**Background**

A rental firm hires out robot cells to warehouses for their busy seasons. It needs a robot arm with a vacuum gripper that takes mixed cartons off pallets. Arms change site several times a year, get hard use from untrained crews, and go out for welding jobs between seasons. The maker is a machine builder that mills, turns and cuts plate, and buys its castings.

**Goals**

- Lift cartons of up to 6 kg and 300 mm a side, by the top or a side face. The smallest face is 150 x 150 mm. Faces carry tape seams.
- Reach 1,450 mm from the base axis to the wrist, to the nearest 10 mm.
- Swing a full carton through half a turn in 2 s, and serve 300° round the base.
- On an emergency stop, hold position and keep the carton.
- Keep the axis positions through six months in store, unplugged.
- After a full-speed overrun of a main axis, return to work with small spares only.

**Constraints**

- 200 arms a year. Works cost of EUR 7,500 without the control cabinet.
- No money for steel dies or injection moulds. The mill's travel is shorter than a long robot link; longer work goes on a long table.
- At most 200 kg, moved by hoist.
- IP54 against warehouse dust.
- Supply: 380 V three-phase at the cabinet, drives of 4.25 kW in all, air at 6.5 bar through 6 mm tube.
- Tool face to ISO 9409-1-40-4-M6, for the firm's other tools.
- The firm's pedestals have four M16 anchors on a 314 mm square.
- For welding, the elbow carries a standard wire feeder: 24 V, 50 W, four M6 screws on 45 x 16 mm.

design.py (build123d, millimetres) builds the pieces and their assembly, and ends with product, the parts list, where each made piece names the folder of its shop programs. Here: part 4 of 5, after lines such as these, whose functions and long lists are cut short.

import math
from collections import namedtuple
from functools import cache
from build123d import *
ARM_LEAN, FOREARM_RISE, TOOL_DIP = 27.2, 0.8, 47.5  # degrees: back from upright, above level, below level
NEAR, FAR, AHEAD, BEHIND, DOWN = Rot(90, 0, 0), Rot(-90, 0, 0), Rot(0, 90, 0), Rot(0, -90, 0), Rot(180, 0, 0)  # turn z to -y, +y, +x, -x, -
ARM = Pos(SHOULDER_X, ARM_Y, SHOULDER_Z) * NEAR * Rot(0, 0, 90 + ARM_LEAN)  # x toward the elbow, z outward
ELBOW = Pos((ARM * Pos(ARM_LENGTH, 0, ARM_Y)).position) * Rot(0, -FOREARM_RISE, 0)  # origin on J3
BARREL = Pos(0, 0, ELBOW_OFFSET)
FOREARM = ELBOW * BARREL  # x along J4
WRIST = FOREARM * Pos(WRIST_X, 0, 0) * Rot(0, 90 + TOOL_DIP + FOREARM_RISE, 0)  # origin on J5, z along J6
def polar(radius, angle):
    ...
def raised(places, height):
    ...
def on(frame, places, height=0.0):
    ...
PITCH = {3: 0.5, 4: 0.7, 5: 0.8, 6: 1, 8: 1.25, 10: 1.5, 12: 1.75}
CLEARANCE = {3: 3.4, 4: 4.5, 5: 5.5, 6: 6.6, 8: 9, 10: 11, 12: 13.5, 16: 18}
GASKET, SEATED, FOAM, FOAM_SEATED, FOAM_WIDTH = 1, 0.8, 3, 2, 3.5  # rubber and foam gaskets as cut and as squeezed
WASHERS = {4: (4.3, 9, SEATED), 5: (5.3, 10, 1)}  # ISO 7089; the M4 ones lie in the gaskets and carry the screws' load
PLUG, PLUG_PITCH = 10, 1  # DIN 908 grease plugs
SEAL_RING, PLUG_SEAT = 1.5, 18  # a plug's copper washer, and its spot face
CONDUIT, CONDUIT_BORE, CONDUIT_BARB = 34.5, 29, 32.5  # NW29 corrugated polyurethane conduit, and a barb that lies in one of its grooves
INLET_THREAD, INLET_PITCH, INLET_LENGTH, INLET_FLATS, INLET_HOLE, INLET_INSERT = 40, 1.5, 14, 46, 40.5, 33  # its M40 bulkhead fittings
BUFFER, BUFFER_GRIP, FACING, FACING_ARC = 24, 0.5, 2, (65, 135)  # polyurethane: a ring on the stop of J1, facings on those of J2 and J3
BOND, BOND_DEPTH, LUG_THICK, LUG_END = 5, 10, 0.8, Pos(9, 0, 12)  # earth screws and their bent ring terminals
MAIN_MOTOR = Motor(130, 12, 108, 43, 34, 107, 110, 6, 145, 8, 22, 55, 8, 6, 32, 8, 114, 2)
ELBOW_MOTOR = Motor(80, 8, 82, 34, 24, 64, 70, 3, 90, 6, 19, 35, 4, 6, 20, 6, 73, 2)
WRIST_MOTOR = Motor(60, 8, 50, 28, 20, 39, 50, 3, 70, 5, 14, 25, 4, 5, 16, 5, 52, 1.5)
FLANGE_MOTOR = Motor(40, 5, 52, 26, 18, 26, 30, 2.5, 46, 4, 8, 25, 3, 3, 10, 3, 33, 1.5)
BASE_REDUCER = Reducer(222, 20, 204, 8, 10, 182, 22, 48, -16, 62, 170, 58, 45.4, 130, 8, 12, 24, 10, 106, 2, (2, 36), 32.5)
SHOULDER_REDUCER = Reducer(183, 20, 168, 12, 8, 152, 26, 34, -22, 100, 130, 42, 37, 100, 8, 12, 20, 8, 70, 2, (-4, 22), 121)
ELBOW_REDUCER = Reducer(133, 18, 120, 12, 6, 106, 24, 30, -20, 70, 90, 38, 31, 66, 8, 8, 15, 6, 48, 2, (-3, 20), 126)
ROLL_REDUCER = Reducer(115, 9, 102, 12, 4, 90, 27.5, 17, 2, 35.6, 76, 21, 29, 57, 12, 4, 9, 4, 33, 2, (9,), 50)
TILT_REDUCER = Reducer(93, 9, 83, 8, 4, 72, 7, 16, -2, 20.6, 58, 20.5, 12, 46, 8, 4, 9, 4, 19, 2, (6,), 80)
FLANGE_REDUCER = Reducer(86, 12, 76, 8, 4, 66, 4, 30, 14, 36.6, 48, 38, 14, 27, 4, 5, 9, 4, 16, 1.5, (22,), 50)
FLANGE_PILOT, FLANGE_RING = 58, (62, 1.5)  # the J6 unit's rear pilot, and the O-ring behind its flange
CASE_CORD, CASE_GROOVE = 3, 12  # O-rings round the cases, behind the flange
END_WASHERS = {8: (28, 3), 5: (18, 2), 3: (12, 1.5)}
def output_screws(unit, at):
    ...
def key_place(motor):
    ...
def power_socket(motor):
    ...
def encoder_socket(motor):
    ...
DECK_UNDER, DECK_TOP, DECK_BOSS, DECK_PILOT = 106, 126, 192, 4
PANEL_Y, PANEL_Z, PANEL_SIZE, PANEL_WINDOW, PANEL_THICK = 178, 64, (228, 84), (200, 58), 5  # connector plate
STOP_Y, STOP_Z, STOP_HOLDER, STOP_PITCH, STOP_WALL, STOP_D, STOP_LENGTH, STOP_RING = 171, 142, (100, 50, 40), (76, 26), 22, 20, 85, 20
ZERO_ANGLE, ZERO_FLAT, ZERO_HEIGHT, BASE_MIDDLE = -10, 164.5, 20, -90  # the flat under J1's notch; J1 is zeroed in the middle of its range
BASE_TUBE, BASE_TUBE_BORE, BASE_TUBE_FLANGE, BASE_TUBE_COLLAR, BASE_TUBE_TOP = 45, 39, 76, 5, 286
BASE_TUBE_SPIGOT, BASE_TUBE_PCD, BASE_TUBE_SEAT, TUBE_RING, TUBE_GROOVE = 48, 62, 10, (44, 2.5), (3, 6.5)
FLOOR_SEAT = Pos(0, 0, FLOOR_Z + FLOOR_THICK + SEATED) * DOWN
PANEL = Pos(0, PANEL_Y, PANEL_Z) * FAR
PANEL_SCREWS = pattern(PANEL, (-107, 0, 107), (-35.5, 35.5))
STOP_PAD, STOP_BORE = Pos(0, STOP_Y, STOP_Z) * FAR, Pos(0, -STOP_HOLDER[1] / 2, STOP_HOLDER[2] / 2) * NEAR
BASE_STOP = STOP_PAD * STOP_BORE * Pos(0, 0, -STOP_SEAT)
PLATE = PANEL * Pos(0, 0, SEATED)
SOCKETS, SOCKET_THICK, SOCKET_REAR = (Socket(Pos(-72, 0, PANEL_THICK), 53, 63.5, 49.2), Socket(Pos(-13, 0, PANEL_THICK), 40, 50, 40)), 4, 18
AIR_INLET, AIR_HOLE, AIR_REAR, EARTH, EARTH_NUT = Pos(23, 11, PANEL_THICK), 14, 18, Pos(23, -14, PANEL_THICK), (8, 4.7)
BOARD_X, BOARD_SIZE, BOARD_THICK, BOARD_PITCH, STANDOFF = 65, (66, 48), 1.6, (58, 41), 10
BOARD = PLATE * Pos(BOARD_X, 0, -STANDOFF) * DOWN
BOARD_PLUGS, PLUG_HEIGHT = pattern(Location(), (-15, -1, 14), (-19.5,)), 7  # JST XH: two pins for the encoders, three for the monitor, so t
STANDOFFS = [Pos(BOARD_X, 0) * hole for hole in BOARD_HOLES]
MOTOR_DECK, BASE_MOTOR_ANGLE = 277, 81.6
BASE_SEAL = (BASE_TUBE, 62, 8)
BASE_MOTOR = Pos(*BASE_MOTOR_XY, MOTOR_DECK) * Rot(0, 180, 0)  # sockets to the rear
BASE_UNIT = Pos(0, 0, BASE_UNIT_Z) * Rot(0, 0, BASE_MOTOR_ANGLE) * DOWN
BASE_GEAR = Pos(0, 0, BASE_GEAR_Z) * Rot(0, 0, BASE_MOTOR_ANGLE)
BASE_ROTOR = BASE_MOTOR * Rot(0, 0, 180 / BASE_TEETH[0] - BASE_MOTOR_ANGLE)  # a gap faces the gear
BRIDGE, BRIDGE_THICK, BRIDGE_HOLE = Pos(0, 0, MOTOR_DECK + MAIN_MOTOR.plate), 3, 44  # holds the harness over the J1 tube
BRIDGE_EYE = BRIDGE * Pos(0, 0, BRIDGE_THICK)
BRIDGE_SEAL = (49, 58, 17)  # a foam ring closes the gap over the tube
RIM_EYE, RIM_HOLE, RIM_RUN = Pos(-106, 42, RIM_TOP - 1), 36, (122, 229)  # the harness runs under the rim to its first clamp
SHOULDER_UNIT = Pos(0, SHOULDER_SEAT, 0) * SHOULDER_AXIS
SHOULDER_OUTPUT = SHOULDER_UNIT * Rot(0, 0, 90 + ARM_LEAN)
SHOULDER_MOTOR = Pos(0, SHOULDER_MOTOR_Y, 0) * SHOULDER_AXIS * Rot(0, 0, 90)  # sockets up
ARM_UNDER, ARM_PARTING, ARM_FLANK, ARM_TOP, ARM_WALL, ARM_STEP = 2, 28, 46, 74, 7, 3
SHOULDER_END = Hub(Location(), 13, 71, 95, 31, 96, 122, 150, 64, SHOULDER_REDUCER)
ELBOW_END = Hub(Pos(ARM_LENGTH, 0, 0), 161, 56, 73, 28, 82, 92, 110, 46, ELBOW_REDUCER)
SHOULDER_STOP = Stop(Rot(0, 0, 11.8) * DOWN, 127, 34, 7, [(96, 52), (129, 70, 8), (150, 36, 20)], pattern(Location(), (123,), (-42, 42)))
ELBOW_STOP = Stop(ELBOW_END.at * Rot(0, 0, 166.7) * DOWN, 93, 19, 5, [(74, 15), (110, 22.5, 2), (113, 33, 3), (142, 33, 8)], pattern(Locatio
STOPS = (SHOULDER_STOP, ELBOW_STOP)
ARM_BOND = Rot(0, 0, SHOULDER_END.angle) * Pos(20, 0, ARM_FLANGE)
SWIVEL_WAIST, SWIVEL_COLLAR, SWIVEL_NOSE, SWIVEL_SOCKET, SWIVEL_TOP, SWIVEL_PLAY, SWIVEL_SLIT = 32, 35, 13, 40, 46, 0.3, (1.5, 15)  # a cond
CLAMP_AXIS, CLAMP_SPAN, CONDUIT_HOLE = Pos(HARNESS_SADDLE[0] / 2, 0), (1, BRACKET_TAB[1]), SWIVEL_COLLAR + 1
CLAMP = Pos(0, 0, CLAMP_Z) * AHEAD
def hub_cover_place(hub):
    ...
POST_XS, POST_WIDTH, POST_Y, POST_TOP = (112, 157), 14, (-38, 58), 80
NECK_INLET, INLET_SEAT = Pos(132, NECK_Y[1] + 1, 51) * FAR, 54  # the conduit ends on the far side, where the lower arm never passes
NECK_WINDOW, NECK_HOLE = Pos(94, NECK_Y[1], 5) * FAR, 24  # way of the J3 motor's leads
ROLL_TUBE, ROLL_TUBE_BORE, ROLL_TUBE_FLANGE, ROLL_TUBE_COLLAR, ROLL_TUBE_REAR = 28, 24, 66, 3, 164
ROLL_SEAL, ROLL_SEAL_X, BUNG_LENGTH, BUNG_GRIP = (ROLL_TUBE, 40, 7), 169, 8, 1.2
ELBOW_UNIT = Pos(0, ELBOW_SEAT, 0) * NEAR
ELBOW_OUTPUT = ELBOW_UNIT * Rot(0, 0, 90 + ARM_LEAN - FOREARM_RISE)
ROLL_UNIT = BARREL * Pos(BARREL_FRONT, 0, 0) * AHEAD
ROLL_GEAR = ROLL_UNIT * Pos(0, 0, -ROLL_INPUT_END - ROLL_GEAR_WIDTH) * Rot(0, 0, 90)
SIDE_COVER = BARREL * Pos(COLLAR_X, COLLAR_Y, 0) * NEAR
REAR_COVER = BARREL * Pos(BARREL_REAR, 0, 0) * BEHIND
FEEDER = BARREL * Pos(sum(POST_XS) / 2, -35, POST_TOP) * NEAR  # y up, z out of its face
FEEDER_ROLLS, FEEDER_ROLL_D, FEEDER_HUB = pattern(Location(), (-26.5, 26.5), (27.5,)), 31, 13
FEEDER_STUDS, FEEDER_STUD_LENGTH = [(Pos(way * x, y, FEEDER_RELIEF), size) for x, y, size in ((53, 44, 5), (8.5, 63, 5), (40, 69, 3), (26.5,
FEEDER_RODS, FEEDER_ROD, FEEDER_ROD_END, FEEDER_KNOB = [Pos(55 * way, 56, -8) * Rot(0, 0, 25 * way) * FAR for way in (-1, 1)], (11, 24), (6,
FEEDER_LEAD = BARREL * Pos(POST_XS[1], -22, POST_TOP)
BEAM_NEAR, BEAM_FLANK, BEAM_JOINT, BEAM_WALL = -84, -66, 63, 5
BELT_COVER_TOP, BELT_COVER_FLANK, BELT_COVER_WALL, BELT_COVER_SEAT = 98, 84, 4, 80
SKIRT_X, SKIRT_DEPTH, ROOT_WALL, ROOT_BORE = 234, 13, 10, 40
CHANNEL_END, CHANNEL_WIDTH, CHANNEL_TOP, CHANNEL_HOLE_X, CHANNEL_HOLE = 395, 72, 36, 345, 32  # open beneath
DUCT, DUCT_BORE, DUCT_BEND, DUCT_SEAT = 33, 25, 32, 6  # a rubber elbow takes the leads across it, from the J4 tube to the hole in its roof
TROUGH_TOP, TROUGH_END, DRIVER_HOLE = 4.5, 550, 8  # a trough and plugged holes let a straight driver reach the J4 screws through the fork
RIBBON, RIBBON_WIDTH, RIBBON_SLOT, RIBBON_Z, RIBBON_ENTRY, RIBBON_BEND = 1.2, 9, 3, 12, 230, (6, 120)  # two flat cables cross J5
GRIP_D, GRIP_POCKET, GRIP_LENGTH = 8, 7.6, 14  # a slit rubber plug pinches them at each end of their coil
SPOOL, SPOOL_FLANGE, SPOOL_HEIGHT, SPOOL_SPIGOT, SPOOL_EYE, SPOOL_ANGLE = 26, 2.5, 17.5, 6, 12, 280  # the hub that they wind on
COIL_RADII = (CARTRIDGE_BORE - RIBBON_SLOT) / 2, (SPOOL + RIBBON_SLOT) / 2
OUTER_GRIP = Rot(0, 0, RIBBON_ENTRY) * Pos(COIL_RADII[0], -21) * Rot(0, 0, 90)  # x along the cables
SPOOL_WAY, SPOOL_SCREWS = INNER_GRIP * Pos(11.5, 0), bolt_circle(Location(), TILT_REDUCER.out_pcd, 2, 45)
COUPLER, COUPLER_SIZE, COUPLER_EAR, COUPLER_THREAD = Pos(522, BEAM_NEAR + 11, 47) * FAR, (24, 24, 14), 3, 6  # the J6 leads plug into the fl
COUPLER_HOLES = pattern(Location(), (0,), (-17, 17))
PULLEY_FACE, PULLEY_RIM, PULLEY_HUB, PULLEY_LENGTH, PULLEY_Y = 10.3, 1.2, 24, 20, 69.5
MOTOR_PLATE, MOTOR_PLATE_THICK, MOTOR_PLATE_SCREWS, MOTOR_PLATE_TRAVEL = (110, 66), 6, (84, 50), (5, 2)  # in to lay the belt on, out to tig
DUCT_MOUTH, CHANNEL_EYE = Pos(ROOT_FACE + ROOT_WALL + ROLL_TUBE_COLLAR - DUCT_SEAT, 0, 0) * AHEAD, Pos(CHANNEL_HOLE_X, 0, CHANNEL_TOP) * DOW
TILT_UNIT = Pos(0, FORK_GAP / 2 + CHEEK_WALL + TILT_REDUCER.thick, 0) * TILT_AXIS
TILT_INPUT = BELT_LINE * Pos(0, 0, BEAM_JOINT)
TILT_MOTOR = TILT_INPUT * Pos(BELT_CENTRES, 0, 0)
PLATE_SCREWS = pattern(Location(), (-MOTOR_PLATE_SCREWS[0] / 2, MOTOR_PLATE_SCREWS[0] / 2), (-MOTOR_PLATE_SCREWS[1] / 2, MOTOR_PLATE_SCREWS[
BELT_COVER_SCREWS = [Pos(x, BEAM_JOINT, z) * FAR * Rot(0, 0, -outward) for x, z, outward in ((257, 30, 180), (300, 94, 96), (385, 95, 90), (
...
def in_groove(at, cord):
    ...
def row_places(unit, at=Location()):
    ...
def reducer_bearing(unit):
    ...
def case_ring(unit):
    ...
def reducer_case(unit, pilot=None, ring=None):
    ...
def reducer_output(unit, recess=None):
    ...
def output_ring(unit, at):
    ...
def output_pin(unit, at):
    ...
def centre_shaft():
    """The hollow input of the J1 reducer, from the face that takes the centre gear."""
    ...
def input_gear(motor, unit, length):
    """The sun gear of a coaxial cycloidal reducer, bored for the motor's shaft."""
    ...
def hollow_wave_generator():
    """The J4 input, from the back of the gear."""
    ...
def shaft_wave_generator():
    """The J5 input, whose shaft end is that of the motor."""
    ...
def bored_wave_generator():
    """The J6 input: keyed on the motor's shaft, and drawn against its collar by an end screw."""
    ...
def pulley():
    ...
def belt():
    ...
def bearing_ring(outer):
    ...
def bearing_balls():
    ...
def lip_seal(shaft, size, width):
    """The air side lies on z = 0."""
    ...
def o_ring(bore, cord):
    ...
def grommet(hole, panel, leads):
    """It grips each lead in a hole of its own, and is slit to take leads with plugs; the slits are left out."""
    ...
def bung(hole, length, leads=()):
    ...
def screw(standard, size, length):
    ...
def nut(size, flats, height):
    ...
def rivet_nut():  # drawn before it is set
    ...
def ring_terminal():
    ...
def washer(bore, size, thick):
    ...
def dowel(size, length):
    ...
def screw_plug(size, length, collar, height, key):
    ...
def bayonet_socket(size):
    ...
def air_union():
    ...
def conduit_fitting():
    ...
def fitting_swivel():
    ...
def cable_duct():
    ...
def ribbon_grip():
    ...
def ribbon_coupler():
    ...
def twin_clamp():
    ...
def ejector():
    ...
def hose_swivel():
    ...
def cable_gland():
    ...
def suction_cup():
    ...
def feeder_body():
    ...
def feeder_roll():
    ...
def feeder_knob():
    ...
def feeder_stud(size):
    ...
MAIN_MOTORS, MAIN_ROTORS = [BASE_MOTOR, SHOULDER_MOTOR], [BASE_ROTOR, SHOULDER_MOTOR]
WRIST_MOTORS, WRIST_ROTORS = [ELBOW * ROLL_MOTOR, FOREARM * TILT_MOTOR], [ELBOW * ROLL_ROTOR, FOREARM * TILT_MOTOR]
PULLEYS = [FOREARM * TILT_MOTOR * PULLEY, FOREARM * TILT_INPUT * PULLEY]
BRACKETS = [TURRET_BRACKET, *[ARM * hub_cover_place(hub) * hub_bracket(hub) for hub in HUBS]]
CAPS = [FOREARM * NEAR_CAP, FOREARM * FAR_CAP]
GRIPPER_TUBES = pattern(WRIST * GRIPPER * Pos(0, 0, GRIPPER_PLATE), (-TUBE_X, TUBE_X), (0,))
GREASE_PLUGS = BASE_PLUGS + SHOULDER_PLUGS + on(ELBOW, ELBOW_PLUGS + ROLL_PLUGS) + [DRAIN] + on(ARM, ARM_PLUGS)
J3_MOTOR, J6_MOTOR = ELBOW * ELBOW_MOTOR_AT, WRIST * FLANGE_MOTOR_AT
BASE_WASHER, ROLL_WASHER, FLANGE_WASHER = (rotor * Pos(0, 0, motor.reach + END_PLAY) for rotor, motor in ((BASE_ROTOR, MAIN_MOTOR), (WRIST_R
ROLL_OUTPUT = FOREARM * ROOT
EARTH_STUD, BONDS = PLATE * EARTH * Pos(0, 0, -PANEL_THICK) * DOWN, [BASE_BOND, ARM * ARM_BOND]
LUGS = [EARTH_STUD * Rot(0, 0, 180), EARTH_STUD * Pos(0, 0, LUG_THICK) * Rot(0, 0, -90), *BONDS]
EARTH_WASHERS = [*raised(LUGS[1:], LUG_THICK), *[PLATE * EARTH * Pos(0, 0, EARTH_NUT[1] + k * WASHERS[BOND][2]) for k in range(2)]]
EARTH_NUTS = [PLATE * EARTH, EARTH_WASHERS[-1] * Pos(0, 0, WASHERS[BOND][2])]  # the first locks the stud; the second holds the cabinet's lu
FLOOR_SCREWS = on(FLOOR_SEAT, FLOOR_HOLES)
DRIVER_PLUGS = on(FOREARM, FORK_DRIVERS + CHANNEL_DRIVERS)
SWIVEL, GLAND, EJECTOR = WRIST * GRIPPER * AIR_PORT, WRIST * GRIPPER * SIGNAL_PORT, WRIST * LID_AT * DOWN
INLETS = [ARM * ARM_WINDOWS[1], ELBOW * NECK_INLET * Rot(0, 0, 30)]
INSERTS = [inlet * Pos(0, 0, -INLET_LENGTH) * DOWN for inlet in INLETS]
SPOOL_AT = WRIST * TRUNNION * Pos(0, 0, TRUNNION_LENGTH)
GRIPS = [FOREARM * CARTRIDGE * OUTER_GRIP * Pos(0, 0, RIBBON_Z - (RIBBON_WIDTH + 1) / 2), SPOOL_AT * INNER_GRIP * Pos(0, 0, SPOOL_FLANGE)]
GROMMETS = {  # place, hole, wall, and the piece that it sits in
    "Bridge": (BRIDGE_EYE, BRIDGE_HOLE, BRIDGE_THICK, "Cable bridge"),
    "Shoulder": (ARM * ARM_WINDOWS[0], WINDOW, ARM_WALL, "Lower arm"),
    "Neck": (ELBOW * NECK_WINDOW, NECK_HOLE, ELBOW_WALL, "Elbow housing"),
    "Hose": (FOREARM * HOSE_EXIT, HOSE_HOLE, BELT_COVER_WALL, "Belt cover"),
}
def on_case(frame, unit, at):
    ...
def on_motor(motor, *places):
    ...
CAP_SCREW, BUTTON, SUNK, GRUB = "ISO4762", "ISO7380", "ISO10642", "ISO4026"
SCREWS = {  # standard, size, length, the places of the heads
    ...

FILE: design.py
    "Cable hub screw": (SUNK, 3, 8, on(SPOOL_AT, SPOOL_SCREWS, SPOOL_FLANGE)),
    "Coupler screw": (BUTTON, 4, 8, on(FOREARM * COUPLER, COUPLER_HOLES, COUPLER_EAR)),
    "Hose clamp screw": (CAP_SCREW, 4, 20, on(FOREARM, HOSE_CLAMP_SCREWS, HOSE_CLAMP_SIZE[2])),
    "Flange motor screw": (CAP_SCREW, 4, 12, on_motor(FLANGE_MOTOR, WRIST * FLANGE_MOTOR_AT)),
    "Flange input screw": (CAP_SCREW, 3, 8, raised([FLANGE_WASHER], END_WASHERS[3][1])),
    "Flange case screw": (CAP_SCREW, 4, 30, on_case(WRIST, FLANGE_REDUCER, FLANGE_UNIT)),
    "Tool flange screw": (CAP_SCREW, 5, 12, on(WRIST * TOOL, TOOL_SCREWS, TOOL_THICK - TOOL_SINK)),
    "Adapter screw": (CAP_SCREW, 6, 12, on(WRIST * ADAPTER, TOOL_THREADS, ADAPTER_THICK - ADAPTER_SINK)),
    "Gripper plate screw": (SUNK, 5, 14, on(WRIST * GRIPPER, ADAPTER_THREADS, GRIPPER_PLATE)),
    "Tube bolt": (SUNK, 5, 20, on(WRIST * GRIPPER, TUBE_BOLTS)),
    "Tube screw": (BUTTON, 4, 12, on(WRIST * LID_AT, TUBE_SCREWS, TUBE_WALL)),
    "Lid screw": (SUNK, 4, 12, on(WRIST * LID_AT, LID_SCREWS)),
    "Ejector screw": (CAP_SCREW, 4, 16, on(WRIST * LID_AT, EJECTOR_SCREWS, EJECTOR_FOOT[1])),
}


def screws(name):
    *size, places = SCREWS[name]
    return [place * screw(*size) for place in places]


# ================================================================ harness
WORLD = Location()


def heading(frame, way=(0, 0, 1)):
    return ((frame * Pos(*way)).position - frame.position).normalized()


def stations(body, frame, *rows):
    """Rows of a point and the cable's way there, in the frame of a link."""
    return [(body, (frame * Pos(*point)).position, heading(frame, way)) for point, way in rows]


def strand(path, offset):
    """One cable of a bundle keeps its place beside the bundle's middle through every bend."""
    out, last = [], path[0][2]
    for body, point, way in path:
        if last.cross(way).length > 1e-6:
            offset = offset.rotate(Axis((0, 0, 0), last.cross(way)), last.get_angle(way))
        out.append((body, point + offset, way))
        last = way
    return out


def backward(path):
    return [(body, point, -way) for body, point, way in path[::-1]]


def arch(start, end):
    """A loop of conduit between two stations that face the same way."""
    (body, a, out), (_, b, _) = start[-1], end[0]
    return start + [(body, (a + b) / 2 + out * (b - a).length / 2, (b - a).normalized())] + end


def out_of_clamp(body, bracket):
    return stations(body, bracket * CLAMP_AXIS, *[((0, 0, z), Z) for z in (-2, CLAMP_SPAN[1] + 3, LOOP_LEG)])


def out_of_fitting(body, inlet):
    return stations(body, inlet, *[((0, 0, z), Z) for z in (-INLET_LENGTH, 24, FAR_LOOP_Y - inlet.position.Y)])


def under_the_rim(angle):
    return (*polar(RIM_RUN[0], angle), RIM_RUN[1]), polar(1, angle + 90)


def spiral(body, frame, radii, heights, quarters):
    """Quarter turns about the frame's z, from its x."""
    rise, growth = ((last - first) / quarters / (math.pi / 2) for first, last in (heights, radii))
    rows = [(*between((radii[0], heights[0]), (radii[1], heights[1]), k / quarters), 90 * k) for k in range(quarters + 1)]
    return [row for r, z, angle in rows for row in stations(body, frame * Rot(0, 0, angle), ((r, 0, z), (growth, r, rise)))]


X, Y, Z = Vector(1, 0, 0), Vector(0, 1, 0), Vector(0, 0, 1)
POWER_IN, SIGNAL_IN = ((PLATE * socket.at * Pos(0, 0, -SOCKET_REAR)).position for socket in SOCKETS)
AIR_IN = (PLATE * AIR_INLET * Pos(0, 0, -AIR_REAR)).position
# The leads are robot cable for 360 degrees of twist a metre. Twelve lay up to 26.4 mm and fill 56% of the conduit; sixteen fill 49% of the J1 tube, and six 43% of the J4 tube, in grease
BUNDLE, LOOP_LEG, FAR_LOOP_Y, BUNDLE_BEND, ROLL_RING = Vector(-5, 3, 0), 125, 160, 35, 7.2  # the arm's leads lie to one side in the J1 tube; the wrist's lie in a ring

# J1 twists its leads by 170 degrees each way over 0.67 m: they hang straight at mid-range, and lie in a slack loop in the base
DOWN_THE_BASE = stations("base", WORLD, ((0, 0, DECK_UNDER - 8), -Z), ((0, -46, 52), -Y), ((-48, -94, 52), -X), ((-96, -46, 52), Y), ((-86, 30, 56), (0.3, 1, 0.1)), ((-62, 88, PANEL_Z), (0.3, 1, 0)))
OVER_THE_TURRET = stations("turret", WORLD, (BRIDGE_EYE.position + BUNDLE, Z), ((-37, 17, 328), (-1, 0.4, 0)), ((-73, 30, 328), (-1, 0.35, 0)), (RIM_EYE.position + Z * 26, -Z), (RIM_EYE.position, -Z),
                           under_the_rim(177), under_the_rim(212), ((-42, -106, RIM_RUN[1] + 7), (1, -0.4, 0))) + stations("turret", BRACKETS[0] * CLAMP_AXIS, ((0, 0, -SWIVEL_NOSE - 2), Z))
# J2 and J3 are crossed outside the links' sweep, in loops of conduit whose ends swivel, so that it only bends: J2's on the near side, J3's on the far side, round its motor
# The leads twist inside from one rubber insert to the next: by 125 degrees each way over 1.3 m at J2, and by 130 degrees over 0.8 m at J3
SHOULDER_LOOP = arch(out_of_clamp("turret", BRACKETS[0]), backward(out_of_clamp("arm", BRACKETS[1])))
THROUGH_THE_ARM = stations("arm", BRACKETS[1] * CLAMP_AXIS, ((BUNDLE_BEND, 0, -BUNDLE_BEND - 2), X)) + stations("arm", INLETS[0], ((-BUNDLE_BEND, 0, 2 - BUNDLE_BEND - INLET_LENGTH), X))
ELBOW_LOOP = arch(out_of_fitting("arm", INLETS[0]), backward(out_of_fitting("elbow housing", INLETS[1])))
TO_THE_SHOULDER = OVER_THE_TURRET + SHOULDER_LOOP
TO_THE_ELBOW = TO_THE_SHOULDER + THROUGH_THE_ARM + ELBOW_LOOP
UP_THE_NECK = TO_THE_ELBOW + stations("elbow housing", ELBOW, ((132, -35, 85), Z))
# J4 twists the wrist's leads by 165 degrees each way over 0.46 m, from the neck's insert to their plugs in the forearm
THROUGH_THE_ROLL = [*stations("elbow housing", ELBOW * BARREL, ((128, -16, -32), (0, 0.6, 1)), ((ROLL_TUBE_REAR, 0, 0), X)),
                    *stations("forearm", FOREARM, (DUCT_MOUTH.position, X), ((CHANNEL_HOLE_X - DUCT_BEND, 0, 0), X), *[((CHANNEL_HOLE_X, 0, z), Z) for z in (DUCT_BEND, CHANNEL_TOP + DUCT_SEAT)])]
OUT_OF_THE_FOREARM = stations("forearm", FOREARM, ((CHANNEL_HOLE_X - 20, 26, 72), (-0.7, 1, 0)), (HOSE_EXIT.position - Y * 12, Y), (HOSE_EXIT.position, Y), (HOSE_EXIT.position + Vector(30, 22, 0), (1, -0.35, 0)),
                              *[(HOSE_CLAMP.position + Vector(way * HOSE_CLAMP_SIZE[0] / 2, 2.8, 0), X) for way in (-1, 1)])
TO_THE_COUPLER = stations("forearm", FOREARM, ((CHANNEL_HOLE_X + 28, -28, 74), (1, -1, 0))) + stations("forearm", FOREARM * COUPLER, ((-COUPLER_SIZE[0] / 2, 0, COUPLER_SIZE[2] / 2), X))
# J6's two flat cables make 2.75 turns, 370 mm, between their grips. They wind up by 250 degrees onto the hub as the wrist rises, and unwind by 210 onto the cartridge's wall as it falls;
# J5 takes 188 and 92 of these, and never bends them tighter than 11 thicknesses
CLOCK_SPRING = [*stations("forearm", FOREARM * COUPLER, ((COUPLER_SIZE[0] / 2, 0, COUPLER_SIZE[2] / 2), X)), *stations("forearm", FOREARM * CARTRIDGE * OUTER_GRIP, ((-14, 0, RIBBON_Z), X)),
                *spiral("forearm", FOREARM * CARTRIDGE * Rot(0, 0, RIBBON_ENTRY), COIL_RADII, (RIBBON_Z, RIBBON_Z), 11)]
THROUGH_THE_HUB = [*stations("wrist", GRIPS[1], ((0, 0, RIBBON_WIDTH / 2 + 1), X), ((GRIP_D / 2 + 2, 0, RIBBON_WIDTH / 2 + 1), X)), *stations("wrist", SPOOL_AT * SPOOL_WAY, ((0, 0, SPOOL_FLANGE), -Z), ((0, 0, -SPOOL_SPIGOT), -Z))]
# A recoil hose and a coiled lead, wound together, feed the gripper: their 1.2 m pay out the 0.7 m that J5 and a full turn of J6 round the wrist take, and they end near the axis
RECOIL = FOREARM * Pos(436, BELT_COVER_TOP + 26, 32) * Rot(0, 4, 0) * AHEAD * Rot(0, 0, -90)


def from_base(inlet, spot, spread=0.7):
    """From the connector plate round the base and up the J1 tube, to that place in the bridge's grommet."""
    loop = backward(strand(DOWN_THE_BASE, spot.rotate(Axis.Z, BASE_MIDDLE)))
    fan = (loop[0][1] - DOWN_THE_BASE[-1][1]) * spread
    halfway = spot.rotate(Axis.Z, BASE_MIDDLE / 2) + Z * (DECK_UNDER + BASE_TUBE_TOP) / 2
    return stations("base", WORLD, (inlet + Vector(fan.X, 0, fan.Z), -Y)) + loop + stations("base", WORLD, (halfway, Z)) + stations("turret", BRIDGE_EYE, (spot, Z))


def beside_the_bundle(inlet, radius, angle):
    return from_base(inlet, Vector(*polar(radius, angle)))


def in_the_bundle(inlet, radius, angle, path=UP_THE_NECK, spread=0.7):
    offset = Vector(*polar(radius, angle))
    return from_base(inlet, BUNDLE + offset, spread)[:-1] + strand(path, offset)


def through_the_roll(angle):
    return strand(THROUGH_THE_ROLL, ROLL_RING * heading(ELBOW * Rot(-math.degrees(math.atan(0.6)), 0, 0), polar(1, angle)))


def socket_side(body, socket, motor, way):
    """A lead's end, in an angled plug on a motor's socket."""
    size = round(0.17 * motor.frame)
    return stations(body, socket, (Vector(0, 0, 4 - 0.4 * size) - Vector(way) * size / 2, way))


def to_the_elbow_motor(socket, beside):
    """A J3 lead turns back in the neck, and leaves it by the grommet."""
    toward = (NECK_WINDOW.inverse() * NECK_INLET).position
    eye = ELBOW * NECK_WINDOW * Rot(0, 0, math.degrees(math.atan2(toward.Y, toward.X))) * Pos(-3.5, beside)
    return stations("elbow housing", eye, ((27, 0, -40), -X), ((0, 0, -13), Z), ((0, 0, 0), Z)) + stations("elbow housing", J3_MOTOR * socket, ((-28, 8, 28), X), ((0, 0, 0), -Z))


def to_the_gripper(way):
    beside = way * HOSE_PITCH / 2
    return strand(OUT_OF_THE_FOREARM, Z * beside) + spiral("forearm", RECOIL * Pos(0, 0, beside), (20, 20), (0, 140), 28) + stations("wrist", WRIST, ((beside, 124, 50), Z))


def flat_cable(way):
    return strand(CLOCK_SPRING + THROUGH_THE_HUB, heading(FOREARM) * way * RIBBON / 2)


def lug_end(k):
    return LUGS[k] * LUG_END


def from_the_board(plug, k):
    """A battery lead, from its plug to the back of the signal socket."""
    start, end = (BOARD * plug * Pos(1.25, 0, BOARD_THICK + PLUG_HEIGHT)).position, SIGNAL_IN + Vector(4 * k - 4, 0, -14)
    return stations("base", WORLD, (start, -Y), ((start + end) / 2 - Y * (20 + 4 * k), (end - start).normalized()), (end, Y))


def leads_in(place, hole):
    """Where the cables cross that hole, and their sizes."""
    spots = [((place.inverse() * Pos(point)).position, d) for d, _, path in HARNESS.values() for _, point, _ in path]
    return [(spot.X, spot.Y, d) for spot, d in spots if abs(spot.Z) < 0.1 and spot.length < hole / 2]


def fitted_grommet(name):
    place, hole, wall, _ = GROMMETS[name]
    return place * grommet(hole, wall, leads_in(place, hole))


POWER_LEAD, SIGNAL_LEAD, AIR_TUBE, EARTH_LEAD, SLEEVE = "black rubber", "#303030 rubber", "#e4e6e8 plastic", "#8fb520 plastic", "#202020 rubber"
HARNESS = {
    "J1 power": (10, POWER_LEAD, beside_the_bundle(POWER_IN, 14, -54) + stations("turret", WORLD, ((8, -11, 322), Z), ((-36, -4, 365), (-1, 0.2, 0)), ((-86, 56, 363), Y)) + socket_side("turret", BASE_MOTOR * power_socket(MAIN_MOTOR), MAIN_MOTOR, Y)),
    "J1 encoder": (6, SIGNAL_LEAD, beside_the_bundle(SIGNAL_IN, 16, -87) + stations("turret", WORLD, ((4, -20, 380), Z), ((-54, 48, 449), (-0.2, 1, 0))) + socket_side("turret", BASE_MOTOR * encoder_socket(MAIN_MOTOR), MAIN_MOTOR, Y)),
    "J2 power": (10, POWER_LEAD, beside_the_bundle(POWER_IN, 14, -8) + stations("turret", WORLD, ((48, 8, 440), (0.15, 0.1, 1)), ((100, 80, 500), (0.8, 0.6, 0))) + socket_side("turret", SHOULDER_MOTOR * power_socket(MAIN_MOTOR), MAIN_MOTOR, -Y)),
    "J2 encoder": (6, SIGNAL_LEAD, beside_the_bundle(SIGNAL_IN, 16, 25) + stations("turret", WORLD, ((38, 18, 440), (0.15, 0.1, 1)), ((85, 130, 486), (0.5, 0.9, -0.1))) + socket_side("turret", SHOULDER_MOTOR * encoder_socket(MAIN_MOTOR), MAIN_MOTOR, -Y)),
    "J3 power": (8, POWER_LEAD, in_the_bundle(POWER_IN, 9.2, 356, TO_THE_ELBOW) + to_the_elbow_motor(power_socket(ELBOW_MOTOR), 3.5)),
    "J3 encoder": (6, SIGNAL_LEAD, in_the_bundle(SIGNAL_IN, 10.2, 311, TO_THE_ELBOW) + to_the_elbow_motor(encoder_socket(ELBOW_MOTOR), -4.5)),
    "J4 power": (7.5, POWER_LEAD, in_the_bundle(POWER_IN, 9.4, 151) + stations("elbow housing", ELBOW * BARREL, ((139, -4, -44), (0, 1, 0.7))) + socket_side("elbow housing", WRIST_MOTORS[0] * power_socket(WRIST_MOTOR), WRIST_MOTOR, -Y)),
    "J4 encoder": (6, SIGNAL_LEAD, in_the_bundle(SIGNAL_IN, 10.2, 224) + stations("elbow housing", ELBOW * BARREL, ((112, -8, -48), (-1, 0.9, 0.5))) + socket_side("elbow housing", WRIST_MOTORS[0] * encoder_socket(WRIST_MOTOR), WRIST_MOTOR, -Y)),
    "feeder": (5, POWER_LEAD, in_the_bundle(POWER_IN, 10.7, 190) + stations("elbow housing", ELBOW * BARREL, ((POST_XS[1], -32, -10), Z), ((POST_XS[1], -22, 54), Z)) + stations("elbow housing", ELBOW * FEEDER_LEAD, ((0, 0, 0), Z))),
    "J5 power": (7.5, POWER_LEAD, in_the_bundle(POWER_IN, 9.4, 267) + through_the_roll(180) + stations("forearm", FOREARM, ((CHANNEL_HOLE_X + 26, 15, 68), (1, 0.3, -0.2))) + stations("forearm", WRIST_MOTORS[1] * power_socket(WRIST_MOTOR), ((0, 0, 0), -Z))),
    "J5 encoder": (6, SIGNAL_LEAD, in_the_bundle(SIGNAL_IN, 3.1, 307) + through_the_roll(60) + stations("forearm", FOREARM, ((CHANNEL_HOLE_X + 30, -11, 64), (1, -0.6, -0.1))) + stations("forearm", WRIST_MOTORS[1] * encoder_socket(WRIST_MOTOR), ((0, 0, 0), -Z))),
    "J6 power": (7.5, POWER_LEAD, in_the_bundle(POWER_IN, 9.4, 62) + through_the_roll(300) + strand(TO_THE_COUPLER, Z * -4)),
    "J6 encoder": (6, SIGNAL_LEAD, in_the_bundle(SIGNAL_IN, 3.6, 106) + through_the_roll(240) + strand(TO_THE_COUPLER, Z * 4)),
    "J6 flat power": (RIBBON, POWER_LEAD, flat_cable(1) + stations("wrist", J6_MOTOR * power_socket(FLANGE_MOTOR), ((0, 0, 0), -Z))),
    "J6 flat encoder": (RIBBON, SIGNAL_LEAD, flat_cable(-1) + stations("wrist", WRIST, ((0, -27.5, -16), -Z), ((0, -22.5, -41.5), -Z))),
    "air": (6, AIR_TUBE, in_the_bundle(AIR_IN, 10.2, 105, spread=0) + through_the_roll(0) + to_the_gripper(1) + stations("gripper", SWIVEL, ((0, -SWIVEL_REACH, SWIVEL_HEIGHT), Y))),
    "air in the gripper": (6, AIR_TUBE, stations("gripper", SWIVEL, ((0, 0, -GRIPPER_PLATE - 7), -Z), ((0, 0, EJECTOR_SIZE[2] - GRIPPER_PLATE - TUBE), -Z))),
    "ejector signals": (5, SIGNAL_LEAD, in_the_bundle(SIGNAL_IN, 5.2, 196) + through_the_roll(120) + to_the_gripper(-1) + stations("gripper", GLAND, ((0, 0, GLAND_HEIGHT), -Z), ((0, 0, -8), -Z))
                        + stations("gripper", EJECTOR * EJECTOR_PLUG, ((0, -5, 7), Y))),
    # Its 0.4 m lie in a loop, so that the connector plate comes well out for a change of the cell
    "base earth": (3.5, EARTH_LEAD, stations("base", lug_end(0), ((0, 0, 0), Z)) + stations("base", WORLD, ((90, 60, 40), (0.4, -1, 0)), ((68, -22, 34), -X), ((28, 20, 42), (-0.4, 1, 0.4))) + stations("base", lug_end(2), ((0, 0, 0), -Z))),
    "arm earth": (3.5, EARTH_LEAD, in_the_bundle(lug_end(1).position, 11.4, 30, TO_THE_SHOULDER, 0) + stations("arm", ARM * ARM_BOND, ((26, -4, 27), -X)) + stations("arm", lug_end(3), ((0, 0, 0), -Z))),
    **{f"battery {k + 1}": (2.5, "red plastic", from_the_board(plug, k)) for k, plug in enumerate(BOARD_PLUGS)},
}
SLEEVES = [(CONDUIT, loop[1:-1]) for loop in (SHOULDER_LOOP, ELBOW_LOOP)]  # the leads run inside these

if __name__ == "__main__":
    hose_clamp, swivel, bracket, cap, gripper_tube = make_harness_clamp(), make_conduit_swivel(), make_clamp_bracket(), make_wrist_cap(), make_gripper_tube()
    tilt_pulley, wrist_key = pulley(), parallel_key(WRIST_MOTOR)
    assembly = Compound(children=[
        WORLD * make_base(),  # Base-1
        PANEL * make_plate_gasket(),  # Plate gasket-1
        *[at * washer(*WASHERS[4]) for at in PANEL_SCREWS + FLOOR_SCREWS + on(FOREARM, BELT_COVER_SCREWS)],  # Gasket washer
        FLOOR_SEAT * make_bottom_gasket(),  # Bottom gasket-1
        FLOOR_SEAT * Pos(0, 0, SEATED) * make_bottom_cover(),  # Bottom cover-1
        PLATE * make_connector_plate(),  # Connector plate-1
        PLATE * SOCKETS[0].at * bayonet_socket(SOCKETS[0]),  # Power socket-1
        PLATE * SOCKETS[1].at * bayonet_socket(SOCKETS[1]),  # Signal socket-1
        PLATE * AIR_INLET * air_union(),  # Air union-1
        PLATE * AIR_INLET * Pos(0, 0, -PANEL_THICK) * DOWN * nut(AIR_HOLE, 17, 4),  # Union nut-1
        *[at * washer(*WASHERS[BOND]) for at in EARTH_WASHERS],  # Earth washer
        *[at * ring_terminal() for at in LUGS],  # Earth terminal
        *[at * nut(BOND, *EARTH_NUT) for at in EARTH_NUTS],  # Earth nut
        *[place * nut(3, 5.5, STANDOFF) for place in on(PLATE, STANDOFFS, -STANDOFF)],  # Standoff
        BOARD * make_battery_board(),  # Battery board-1
        STOP_PAD * make_stop_holder(),  # Stop holder-1
        BASE_STOP * dowel(STOP_D, STOP_LENGTH),  # Stop pin-1
        BASE_STOP * Pos(0, 0, STOP_LENGTH - STOP_RING - 2) * washer(STOP_D - BUFFER_GRIP, BUFFER, STOP_RING),  # Base buffer-1
        Pos(0, 0, DECK_UNDER) * make_base_tube(),  # Base cable tube-1
        Pos(0, 0, DECK_UNDER + sum(TUBE_GROOVE) / 2) * o_ring(*TUBE_RING),  # Base tube ring-1
        BASE_UNIT * reducer_case(BASE_REDUCER),  # Base reducer case-1
        BASE_UNIT * reducer_output(BASE_REDUCER, (BASE_REDUCER.mouth, 36.5)),  # Base reducer output-1
        BASE_GEAR * centre_shaft(),  # Base reducer input-1
        *[place * reducer_bearing(BASE_REDUCER) for place in row_places(BASE_REDUCER, BASE_UNIT)],  # Base reducer bearing
        BASE_UNIT * Pos(0, 0, -CASE_GROOVE) * o_ring(case_ring(BASE_REDUCER), CASE_CORD),  # Base case ring-1
        output_ring(BASE_REDUCER, BASE_UNIT),  # Base output ring-1
        output_pin(BASE_REDUCER, BASE_UNIT),  # Base dowel-1
        BASE_GEAR * make_base_gear(),  # Base gear-1
        BASE_ROTOR * Pos(0, 0, MAIN_MOTOR.collar) * make_base_pinion(),  # Base pinion-1
        BASE_WASHER * washer(CLEARANCE[8], *END_WASHERS[8]),  # Base pinion washer-1
        WORLD * make_turret(),  # Turret-1

        Pos(0, 0, MOTOR_DECK) * DOWN * lip_seal(*BASE_SEAL),  # Base seal-1
        BRIDGE * make_cable_bridge(),  # Cable bridge-1
        fitted_grommet("Bridge"),  # Bridge grommet-1
        Pos(0, 0, (MOTOR_DECK + BRIDGE.position.Z - BRIDGE_SEAL[2]) / 2) * washer(*BRIDGE_SEAL),  # Bridge seal-1
        RIM_EYE * bung(RIM_HOLE, BUNG_LENGTH, leads_in(RIM_EYE, RIM_HOLE)),  # Rim bung-1
        *[at * motor_stator(MAIN_MOTOR) for at in MAIN_MOTORS],  # Main motor stator
        *[at * motor_rotor(MAIN_MOTOR) for at in MAIN_ROTORS],  # Main motor rotor
        *[at * motor_brake(MAIN_MOTOR) for at in MAIN_MOTORS],  # Main motor brake
        *[at * motor_encoder(MAIN_MOTOR) for at in MAIN_MOTORS],  # Main motor encoder
        *[at * key_place(MAIN_MOTOR) * parallel_key(MAIN_MOTOR) for at in MAIN_ROTORS],  # Main key
        *[in_groove(at, MAIN_MOTOR.cord) * o_ring(MAIN_MOTOR.ring, MAIN_MOTOR.cord) for at in MAIN_MOTORS],  # Main motor ring
        *[at * washer(PLUG + 0.2, 13.5, SEAL_RING) for at in GREASE_PLUGS],  # Plug washer
        *[at * screw_plug(PLUG, 8, 14, 3, 5) for at in raised(GREASE_PLUGS, SEAL_RING)],  # Grease plug
        SHOULDER_UNIT * reducer_case(SHOULDER_REDUCER),  # Shoulder reducer case-1
        SHOULDER_OUTPUT * reducer_output(SHOULDER_REDUCER),  # Shoulder reducer output-1
        SHOULDER_MOTOR * input_gear(MAIN_MOTOR, SHOULDER_REDUCER, 97),  # Shoulder reducer input-1
        *[place * reducer_bearing(SHOULDER_REDUCER) for place in row_places(SHOULDER_REDUCER, SHOULDER_UNIT)],  # Shoulder reducer bearing
        SHOULDER_UNIT * Pos(0, 0, -CASE_GROOVE) * o_ring(case_ring(SHOULDER_REDUCER), CASE_CORD),  # Shoulder case ring-1
        output_ring(SHOULDER_REDUCER, SHOULDER_OUTPUT),  # Shoulder output ring-1
        output_pin(SHOULDER_REDUCER, SHOULDER_OUTPUT),  # Shoulder dowel-1
        ARM * make_lower_arm(),  # Lower arm-1
        fitted_grommet("Shoulder"),  # Shoulder grommet-1
        ARM * SHOULDER_STOP.at * make_stop_plate(SHOULDER_STOP),  # Shoulder stop-1
        ARM * ELBOW_STOP.at * make_stop_plate(ELBOW_STOP),  # Elbow stop-1
        *[ARM * stop.at * eye * stop_facing() for stop in STOPS for eye in stop_eyes(stop)],  # Arm buffer
        ARM * hub_cover_place(SHOULDER_END) * make_shoulder_cover(),  # Shoulder cover-1
        ARM * hub_cover_place(ELBOW_END) * make_elbow_cover(),  # Elbow cover-1
        *[at * bracket for at in BRACKETS],  # Clamp bracket
        *[at * CLAMP * hose_clamp for at in BRACKETS[:2]],  # Harness clamp
        *[at * CLAMP_AXIS * swivel for at in BRACKETS[:2]],  # Conduit swivel
        BRACKETS[2] * CLAMP * make_saddle_clamp(),  # Saddle clamp-1
        ELBOW * make_elbow_housing(),  # Elbow housing-1
        ELBOW * ELBOW_UNIT * reducer_case(ELBOW_REDUCER),  # Elbow reducer case-1
        ELBOW * ELBOW_OUTPUT * reducer_output(ELBOW_REDUCER),  # Elbow reducer output-1
        J3_MOTOR * input_gear(ELBOW_MOTOR, ELBOW_REDUCER, 96),  # Elbow reducer input-1
        *[place * reducer_bearing(ELBOW_REDUCER) for place in row_places(ELBOW_REDUCER, ELBOW * ELBOW_UNIT)],  # Elbow reducer bearing
        ELBOW * ELBOW_UNIT * Pos(0, 0, -CASE_GROOVE) * o_ring(case_ring(ELBOW_REDUCER), CASE_CORD),  # Elbow case ring-1
        output_ring(ELBOW_REDUCER, ELBOW * ELBOW_OUTPUT),  # Elbow output ring-1
        output_pin(ELBOW_REDUCER, ELBOW * ELBOW_OUTPUT),  # Elbow dowel-1
        J3_MOTOR * motor_stator(ELBOW_MOTOR),  # Elbow motor stator-1
        J3_MOTOR * motor_rotor(ELBOW_MOTOR),  # Elbow motor rotor-1
        J3_MOTOR * motor_brake(ELBOW_MOTOR),  # Elbow motor brake-1
        J3_MOTOR * motor_encoder(ELBOW_MOTOR),  # Elbow motor encoder-1
        J3_MOTOR * key_place(ELBOW_MOTOR) * parallel_key(ELBOW_MOTOR),  # Elbow key-1
        in_groove(J3_MOTOR, ELBOW_MOTOR.cord) * o_ring(ELBOW_MOTOR.ring, ELBOW_MOTOR.cord),  # Elbow motor ring-1
        fitted_grommet("Neck"),  # Neck grommet-1
        *[at * conduit_fitting() for at in INLETS],  # Conduit fitting
        *[at * fitting_swivel() for at in INLETS],  # Fitting swivel
        *[at * nut(INLET_THREAD, INLET_FLATS, INLET_LENGTH - ARM_WALL) for at in raised(INLETS, -INLET_LENGTH)],  # Fitting nut
        INSERTS[0] * bung(INLET_INSERT, BUNG_LENGTH, leads_in(INSERTS[0], INLET_INSERT)),  # Arm insert-1
        INSERTS[1] * bung(INLET_INSERT, BUNG_LENGTH, leads_in(INSERTS[1], INLET_INSERT)),  # Neck insert-1
        ELBOW * SIDE_COVER * make_side_gasket(),  # Side gasket-1
        ELBOW * REAR_COVER * make_rear_gasket(),  # Rear gasket-1
        ELBOW * SIDE_COVER * make_side_cover(),  # Side cover-1
        ELBOW * REAR_COVER * make_rear_cover(),  # Rear cover-1
        ELBOW * FEEDER * feeder_body(),  # Feeder body-1
        *[at * feeder_roll() for at in on(ELBOW * FEEDER, FEEDER_ROLLS)],  # Feeder roll
        *[at * feeder_knob() for at in on(ELBOW * FEEDER, FEEDER_RODS, FEEDER_ROD[1])],  # Feeder knob
        *[ELBOW * FEEDER * at * feeder_stud(size) for at, size in FEEDER_STUDS[:4]],  # Feeder pivot
        *[ELBOW * FEEDER * at * feeder_stud(size) for at, size in FEEDER_STUDS[4:]],  # Feeder stud
        ELBOW * ROLL_UNIT * reducer_case(ROLL_REDUCER),  # Roll reducer case-1
        ROLL_OUTPUT * reducer_output(ROLL_REDUCER),  # Roll reducer output-1
        ELBOW * ROLL_GEAR * hollow_wave_generator(),  # Roll reducer input-1
        *[place * reducer_bearing(ROLL_REDUCER) for place in row_places(ROLL_REDUCER, ELBOW * ROLL_UNIT)],  # Roll reducer bearing
        ELBOW * ROLL_UNIT * Pos(0, 0, -CASE_GROOVE) * o_ring(case_ring(ROLL_REDUCER), CASE_CORD),  # Roll case ring-1
        output_ring(ROLL_REDUCER, ROLL_OUTPUT),  # Roll output ring-1
        output_pin(ROLL_REDUCER, ROLL_OUTPUT),  # Roll dowel-1
        ELBOW * ROLL_GEAR * make_roll_gear(),  # Roll gear-1
        WRIST_ROTORS[0] * Pos(0, 0, WRIST_MOTOR.collar) * make_roll_pinion(),  # Roll pinion-1
        ROLL_WASHER * washer(CLEARANCE[5], *END_WASHERS[5]),  # Roll pinion washer-1
        FOREARM * Pos(ROLL_SEAL_X, 0, 0) * AHEAD * lip_seal(*ROLL_SEAL),  # Roll seal-1
        *[at * motor_stator(WRIST_MOTOR) for at in WRIST_MOTORS],  # Wrist motor stator
        *[at * motor_rotor(WRIST_MOTOR) for at in WRIST_ROTORS],  # Wrist motor rotor
        *[at * motor_brake(WRIST_MOTOR) for at in WRIST_MOTORS],  # Wrist motor brake
        *[at * motor_encoder(WRIST_MOTOR) for at in WRIST_MOTORS],  # Wrist motor encoder
        *[at * key_place(WRIST_MOTOR) * wrist_key for at in (*WRIST_ROTORS, FOREARM * TILT_INPUT)],  # Wrist key
        in_groove(WRIST_MOTORS[0], WRIST_MOTOR.cord) * o_ring(WRIST_MOTOR.ring, WRIST_MOTOR.cord),  # Roll motor ring-1
        FOREARM * make_forearm(),  # Forearm-1
        ROLL_OUTPUT * Pos(0, 0, ROLL_REDUCER.face + ROOT_WALL) * DOWN * make_roll_tube(),  # Forearm cable tube-1
        FOREARM * cable_duct(),  # Cable duct-1
        *[at * bung(DRIVER_HOLE - 0.6, BEAM_WALL + 1) for at in DRIVER_PLUGS],  # Driver plug
        FOREARM * COUPLER * ribbon_coupler(),  # Ribbon coupler-1
        FOREARM * Pos(0, BEAM_JOINT + GASKET, 0) * NEAR * make_belt_gasket(),  # Belt gasket-1
        FOREARM * make_belt_cover(),  # Belt cover-1
        fitted_grommet("Hose"),  # Hose grommet-1
        FOREARM * HOSE_CLAMP * twin_clamp(),  # Hose clamp-1
        FOREARM * TILT_MOTOR * make_motor_plate(),  # Motor plate-1
        *[at * washer(*WASHERS[5]) for at in on(FOREARM * TILT_MOTOR, PLATE_SCREWS, MOTOR_PLATE_THICK)],  # Slot washer
        *[at * tilt_pulley for at in PULLEYS],  # Pulley
        PULLEYS[1] * Pos(0, 0, PULLEY_RIM + PULLEY_FACE / 2) * belt(),  # Belt-1
        FOREARM * TILT_UNIT * reducer_case(TILT_REDUCER),  # Tilt reducer case-1
        WRIST * TILT_OUTPUT * reducer_output(TILT_REDUCER),  # Tilt reducer output-1
        output_ring(TILT_REDUCER, WRIST * TILT_OUTPUT),  # Tilt output ring-1
        output_pin(TILT_REDUCER, WRIST * TILT_OUTPUT),  # Tilt dowel-1
        FOREARM * TILT_INPUT * shaft_wave_generator(),  # Tilt reducer input-1
        *[place * reducer_bearing(TILT_REDUCER) for place in row_places(TILT_REDUCER, FOREARM * TILT_UNIT)],  # Tilt reducer bearing
        FOREARM * BEARING_SEAT * bearing_ring(outer=True),  # Bearing outer ring-1
        FOREARM * BEARING_SEAT * bearing_ring(outer=False),  # Bearing inner ring-1
        FOREARM * BEARING_SEAT * bearing_balls(),  # Bearing balls-1
        FOREARM * CARTRIDGE * make_cable_cartridge(),  # Cable cartridge-1
        SPOOL_AT * make_cable_hub(),  # Cable hub-1
        *[at * ribbon_grip() for at in GRIPS],  # Ribbon grip
        *[at * cap for at in CAPS],  # Wrist cap
        WRIST * make_wrist_body(),  # Wrist body-1
        WRIST * TRUNNION * make_trunnion(),  # Trunnion-1
        J6_MOTOR * make_motor_flange(),  # Motor flange-1
        J6_MOTOR * motor_stator(FLANGE_MOTOR),  # Flange motor stator-1
        J6_MOTOR * motor_rotor(FLANGE_MOTOR),  # Flange motor rotor-1
        J6_MOTOR * motor_brake(FLANGE_MOTOR),  # Flange motor brake-1
        J6_MOTOR * motor_encoder(FLANGE_MOTOR),  # Flange motor encoder-1
        J6_MOTOR * key_place(FLANGE_MOTOR) * parallel_key(FLANGE_MOTOR),  # Flange key-1
        WRIST * FLANGE_UNIT * reducer_case(FLANGE_REDUCER, FLANGE_PILOT, FLANGE_RING),  # Flange reducer case-1
        WRIST * TOOL_OUTPUT * reducer_output(FLANGE_REDUCER),  # Flange reducer output-1
        output_ring(FLANGE_REDUCER, WRIST * TOOL_OUTPUT),  # Flange output ring-1
        output_pin(FLANGE_REDUCER, WRIST * TOOL_OUTPUT),  # Flange dowel-1
        in_groove(WRIST * FLANGE_UNIT * DOWN, FLANGE_RING[1]) * o_ring(*FLANGE_RING),  # Flange case ring-1
        in_groove(J6_MOTOR, FLANGE_MOTOR.cord) * o_ring(FLANGE_MOTOR.ring, FLANGE_MOTOR.cord),  # Flange motor ring-1
        FLANGE_WASHER * washer(CLEARANCE[3], *END_WASHERS[3]),  # Flange input washer-1
        J6_MOTOR * bored_wave_generator(),  # Flange reducer input-1
        *[place * reducer_bearing(FLANGE_REDUCER) for place in row_places(FLANGE_REDUCER, WRIST * FLANGE_UNIT)],  # Flange reducer bearing
        WRIST * TOOL * make_tool_flange(),  # Tool flange-1
        WRIST * ADAPTER * TOOL_PIN * Pos(0, 0, -TOOL_DOWEL) * dowel(TOOL_DOWEL, 2 * TOOL_DOWEL),  # Tool dowel-1
        WRIST * ADAPTER * make_adapter(),  # Adapter-1
        WRIST * GRIPPER * make_gripper_plate(),  # Gripper plate-1
        *[at * gripper_tube for at in GRIPPER_TUBES],  # Gripper tube
        *[at * rivet_nut() for at in on(WRIST * GRIPPER, TUBE_BOLTS, -GRIPPER_PLATE)],  # Tube nut
        WRIST * LID_AT * make_chamber_lid(),  # Chamber lid-1
        WRIST * CHAMBER * Pos(0, 0, SEATED - GASKET) * make_chamber_gasket(),  # Chamber gasket-1
        WRIST * CHAMBER * make_vacuum_chamber(),  # Vacuum chamber-1
        SWIVEL * hose_swivel(),  # Hose swivel-1
        SWIVEL * Pos(0, 0, -GRIPPER_PLATE) * DOWN * nut(AIR_HOLE, 17, 4),  # Union nut-2
        GLAND * cable_gland(),  # Cable gland-1
        EJECTOR * ejector(),  # Ejector-1
        in_groove(EJECTOR * DOWN, EJECTOR_RING[1]) * o_ring(*EJECTOR_RING),  # Ejector ring-1
        WRIST * CHAMBER * END_PLUG * screw_plug(5, 4, 8, 4, 2.5),  # Gauge plug-1
        *[at * suction_cup() for at in on(WRIST * CHAMBER, CUPS)],  # Suction cup
        *screws("Base output screw"),  # Base output screw
        *screws("Base tube screw"),  # Base tube screw
        *screws("Bottom cover screw"),  # Bottom cover screw
        *screws("Deck blanking screw"),  # Deck blanking screw
        *screws("Bond screw"),  # Bond screw
        *screws("Connector plate screw"),  # Connector plate screw
        *screws("Socket screw"),  # Socket screw
        *screws("Earth screw"),  # Earth screw
        *screws("Stop holder screw"),  # Stop holder screw
        *screws("Standoff screw"),  # Standoff screw
        *screws("Board screw"),  # Board screw
        *screws("Base case screw"),  # Base case screw
        *screws("Base gear screw"),  # Base gear screw
        *screws("Base pinion screw"),  # Base pinion screw
        *screws("Main motor screw"),  # Main motor screw
        *screws("Shoulder case screw"),  # Shoulder case screw
        *screws("Shoulder input screw"),  # Shoulder input screw
        *screws("Shoulder output screw"),  # Shoulder output screw
        *screws("Elbow output screw"),  # Elbow output screw
        *screws("Arm stop screw"),  # Arm stop screw
        *screws("Blanking screw"),  # Blanking screw
        *screws("Arm pad blanking screw"),  # Arm pad blanking screw
        *screws("Hub cover screw"),  # Hub cover screw
        *screws("Bracket screw"),  # Bracket screw
        *screws("Clamp screw"),  # Clamp screw
        *screws("Elbow case screw"),  # Elbow case screw
        *screws("Elbow motor screw"),  # Elbow motor screw
        *screws("Elbow input screw"),  # Elbow input screw
        *screws("Pad blanking screw"),  # Pad blanking screw
        *screws("Roll case screw"),  # Roll case screw
        *screws("Roll gear screw"),  # Roll gear screw
        *screws("Roll pinion screw"),  # Roll pinion screw
        *screws("Wrist motor screw"),  # Wrist motor screw
        *screws("Side cover screw"),  # Side cover screw
        *screws("Rear cover screw"),  # Rear cover screw
        *screws("Feeder screw"),  # Feeder screw
        *screws("Roll output screw"),  # Roll output screw
        *screws("Tilt case screw"),  # Tilt case screw
        *screws("Motor plate screw"),  # Motor plate screw
        *screws("Pulley screw"),  # Pulley screw
        *screws("Belt cover screw"),  # Belt cover screw
        *screws("Cap screw"),  # Cap screw
        *screws("Tilt output screw"),  # Tilt output screw
        *screws("Trunnion screw"),  # Trunnion screw
        *screws("Cable hub screw"),  # Cable hub screw
        *screws("Coupler screw"),  # Coupler screw
        *screws("Hose clamp screw"),  # Hose clamp screw
        *screws("Flange motor screw"),  # Flange motor screw
        *screws("Flange input screw"),  # Flange input screw
        *screws("Flange case screw"),  # Flange case screw
        *screws("Tool flange screw"),  # Tool flange screw
        *screws("Adapter screw"),  # Adapter screw
        *screws("Gripper plate screw"),  # Gripper plate screw
        *screws("Tube bolt"),  # Tube bolt
        *screws("Tube screw"),  # Tube screw
        *screws("Lid screw"),  # Lid screw
        *screws("Ejector screw"),  # Ejector screw
    ])

    def each(name, count=None):
        return [f"{name}-{k + 1}" for k in range(count or (len(SCREWS[name][3]) if name in SCREWS else 1))]

    def ones(*names):
        return [copy for name in names for copy in each(name)]

    def xyz(vector):
        return [round(v, 4) for v in getattr(vector, "position", vector)]

    def made(folder, material, finish):
        return {"folder": folder, "material": material, "finish": finish}

    def bought(name, material, finish, grams, threads=(), **more):
        return {"bought": name, "material": material, "finish": finish, "grams": grams, **({"threads": list(threads)} if threads else {}), **more}

    def thread(place, size, length, male=False, pitch=None):
        return {"male": male, "d": size, "pitch": pitch or PITCH[size], "from": xyz(place), "to": xyz(place * Pos(0, 0, -length))}

    def motor_pieces(name, motor, rating, grams):
        sold = f"AC servo motor {motor.frame} frame, {rating}, thermal protector, 24 V spring brake, 23-bit absolute encoder"
        end = [thread(Pos(0, 0, motor.reach), motor.end, 2.5 * motor.end)]
        return {f"{name} motor {part}": bought(sold, material, finish, round(share * grams), end if part == "rotor" else ())
                for part, material, finish, share in (("stator", "steel", MOTOR_GREY, 0.58), ("rotor", "steel", "bright steel", 0.24), ("brake", "steel", MOTOR_GREY, 0.15), ("encoder", "aluminium", MOTOR_GREY, 0.03))}

    def reducer_pieces(name, unit, sold, grams, input_threads=(), finish="blackened steel"):
        sold, taps = f"{sold}, ratio {unit.ratio}", [thread(at, unit.out_screw, unit.thread) for at in output_screws(unit, WORLD)]
        return {f"{name} reducer {part}": bought(sold, "alloy steel", look, share, threads)
                for share, (part, look, threads) in zip(grams, (("case", finish, ()), ("output", finish, taps), ("input", "bright steel", input_threads), ("bearing", "ground steel", ())))}

    def motor_copies(name, k=1, parts=("stator", "brake", "encoder", "rotor")):
        return [f"{name} motor {part}-{k}" for part in parts]

    def motor_frame(name, k=1):
        return motor_copies(name, k)[:3]

    def reducer_frame(name, unit):
        return [f"{name} reducer case-1", *each(f"{name} reducer bearing", len(unit.rows))]

    def reducer_copies(name, unit):
        return reducer_frame(name, unit) + ones(f"{name} reducer output", f"{name} reducer input")

    def clamped(k):
        return [f"Conduit swivel-{k + 1}", f"Harness clamp-{k + 1}"] if k < 2 else ["Saddle clamp-1"]

    def hose_clamp_copies(k):
        return [f"Clamp bracket-{k + 1}", *clamped(k), *each("Bracket screw")[2 * k:2 * k + 2], *each("Clamp screw")[2 * k:2 * k + 2]]

    def plugs(first, last):
        return each("Plug washer", last)[first:] + each("Grease plug", last)[first:]

    def hinge(name, fixed, moves, frame, span=None):
        return {"name": name, "type": "hinge", "on": fixed, "moves": moves, "at": xyz(frame), "axis": xyz(heading(frame)), **({"range": span} if span else {})}

    def geared(follows, drive, name, ratio):
        return {"follows": follows, "drive": drive, "ratio": ratio, "between": ones(f"{name} reducer input", f"{name} reducer output"), "unit": True}

    def drive(joint, name, k, rated, peak, speed):
        return {"joint": joint, "by": motor_copies(name, k, ("stator", "rotor")), "rated": rated, "peak": peak, "speed": speed, "brake": True}

    def cups_down(shoulder, elbow, seconds):
        return {"move": {"shoulder": shoulder, "elbow": elbow, "tilt": TOOL_DIP - 90 - shoulder - elbow}, "seconds": seconds}

    def put(copies, frame=None, travel=0, way=(0, 0, 1)):
        return {"put": [copies] if isinstance(copies, str) else copies, **({"from": xyz(heading(frame, way)), "travel": travel} if travel else {})}

    def slid(copies, frame, *moves):
        return {"put": [copies] if isinstance(copies, str) else copies, "path": [xyz(heading(frame, move) * Vector(move).length) for move in moves]}

    def drive_in(name, first=0, last=None):
        *_, length, places = SCREWS[name]
        return put(each(name)[first:last], places[first], length + 2)

    def group(name, *steps):
        return {"group": name, "steps": list(steps)}

    def key_in(copy, rotor, motor):
        return put(copy, rotor * key_place(motor), 10)

    def plugs_in(first, count=2):
        return [put(each(name, first + count)[first:], GREASE_PLUGS[first], 12) for name in ("Plug washer", "Grease plug")]

    def bond_copies(k):
        return [f"Earth terminal-{k + 3}", f"Earth washer-{k + 2}", f"Bond screw-{k + 1}"]

    def bond_in(k):
        return [put(copy, BONDS[k], 15) for copy in bond_copies(k)]

    RED, DARK_RED, GREY, MOTOR_GREY, RUBBER = "#cc2022 paint", "#93302f paint", "#474747 paint", "#3c3c3c paint", "black rubber"
    HEADS = {"Hub cover screw": DARK_RED, "Bracket screw": RED, "Rear cover screw": RED, "Belt cover screw": RED, "Side cover screw": GREY, "Cap screw": GREY,  # the others are blackened
             **dict.fromkeys(("Gripper plate screw", "Tube screw", "Lid screw", "Tube bolt", "Ejector screw", "Hose clamp screw", "Socket screw", "Earth screw", "Bond screw", "Connector plate screw", "Bottom cover screw"), "zinc steel")}
    FEEDER_NAME, BEARING_NAME = "two-roll wire feeder 24 V 50 W", "thin section bearing 60 x 78 x 10, radial, clearance C3, sealed on both sides, 11.4 kN"
    FITTING_NAME = "swivelling bulkhead fitting M40 x 1.5 for NW29 corrugated conduit, with face seal, IP66"
    FEEDER_COPIES = ["Feeder body-1", *each("Feeder roll", 2), *each("Feeder knob", 2), *each("Feeder pivot", 4), *each("Feeder stud", 4)]
    BEARING_COPIES = ones("Bearing outer ring", "Bearing balls", "Bearing inner ring")
    gasket_washers = iter(each("Gasket washer", len(PANEL_SCREWS + FLOOR_SCREWS + BELT_COVER_SCREWS)))
    PANEL_WASHERS, FLOOR_WASHERS, BELT_WASHERS = ([next(gasket_washers) for _ in places] for places in (PANEL_SCREWS, FLOOR_SCREWS, BELT_COVER_SCREWS))
    REDUCERS = {"Base": BASE_REDUCER, "Shoulder": SHOULDER_REDUCER, "Elbow": ELBOW_REDUCER, "Roll": ROLL_REDUCER, "Tilt": TILT_REDUCER, "Flange": FLANGE_REDUCER}
    ARM_BUFFERS, PLUG_COPIES = each("Arm buffer", 2 * len(STOPS)), each("Driver plug", len(DRIVER_PLUGS))
    J5_LINE, GRIP = FOREARM * TILT_MOTOR, WRIST * GRIPPER

    product = {
        "name": "Depalletizing arm with a vacuum area gripper",
        "yearly": 200,
        "pieces": {
            "Base": made("base", "cast iron", GREY),
            "Turret": made("turret", "ductile iron", RED),
            "Lower arm": {**made("lower_arm", "ductile iron", RED), "inside": "#4a1614 paint"},
            "Elbow housing": made("elbow_housing", "aluminium A356", RED),
            "Forearm": made("forearm", "aluminium A356", RED),
            "Belt cover": made("belt_cover", "aluminium A356", RED),
            "Wrist body": made("wrist_body", "aluminium A356", GREY),
            "Connector plate": made("connector_plate", "mild steel S235", "zinc steel"),
            "Stop holder": made("stop_holder", "structural steel S355", "zinc steel"),
            "Shoulder stop": made("shoulder_stop", "structural steel S355", "zinc steel"),
            "Elbow stop": made("elbow_stop", "structural steel S355", "zinc steel"),
            "Plate gasket": made("plate_gasket", "rubber NBR", RUBBER),
            "Bottom cover": made("bottom_cover", "mild steel S235", "zinc steel"),
            "Bottom gasket": made("bottom_gasket", "rubber NBR", RUBBER),
            "Battery board": made("battery_board", "FR4", "green plastic"),
            "Cable bridge": made("cable_bridge", "mild steel S235", "blackened steel"),
            "Base cable tube": made("base_tube", "steel C45", "bright steel"),
            "Forearm cable tube": made("roll_tube", "steel C45", "bright steel"),
            "Base gear": made("base_gear", "case-hardening steel 16MnCr5", "bright steel"),
            "Base pinion": made("base_pinion", "case-hardening steel 16MnCr5", "bright steel"),
            "Roll gear": made("roll_gear", "case-hardening steel 16MnCr5", "bright steel"),
            "Roll pinion": made("roll_pinion", "case-hardening steel 16MnCr5", "bright steel"),
            "Shoulder cover": made("shoulder_cover", "aluminium 5052-H32", DARK_RED),
            "Elbow cover": made("elbow_cover", "aluminium 5052-H32", DARK_RED),
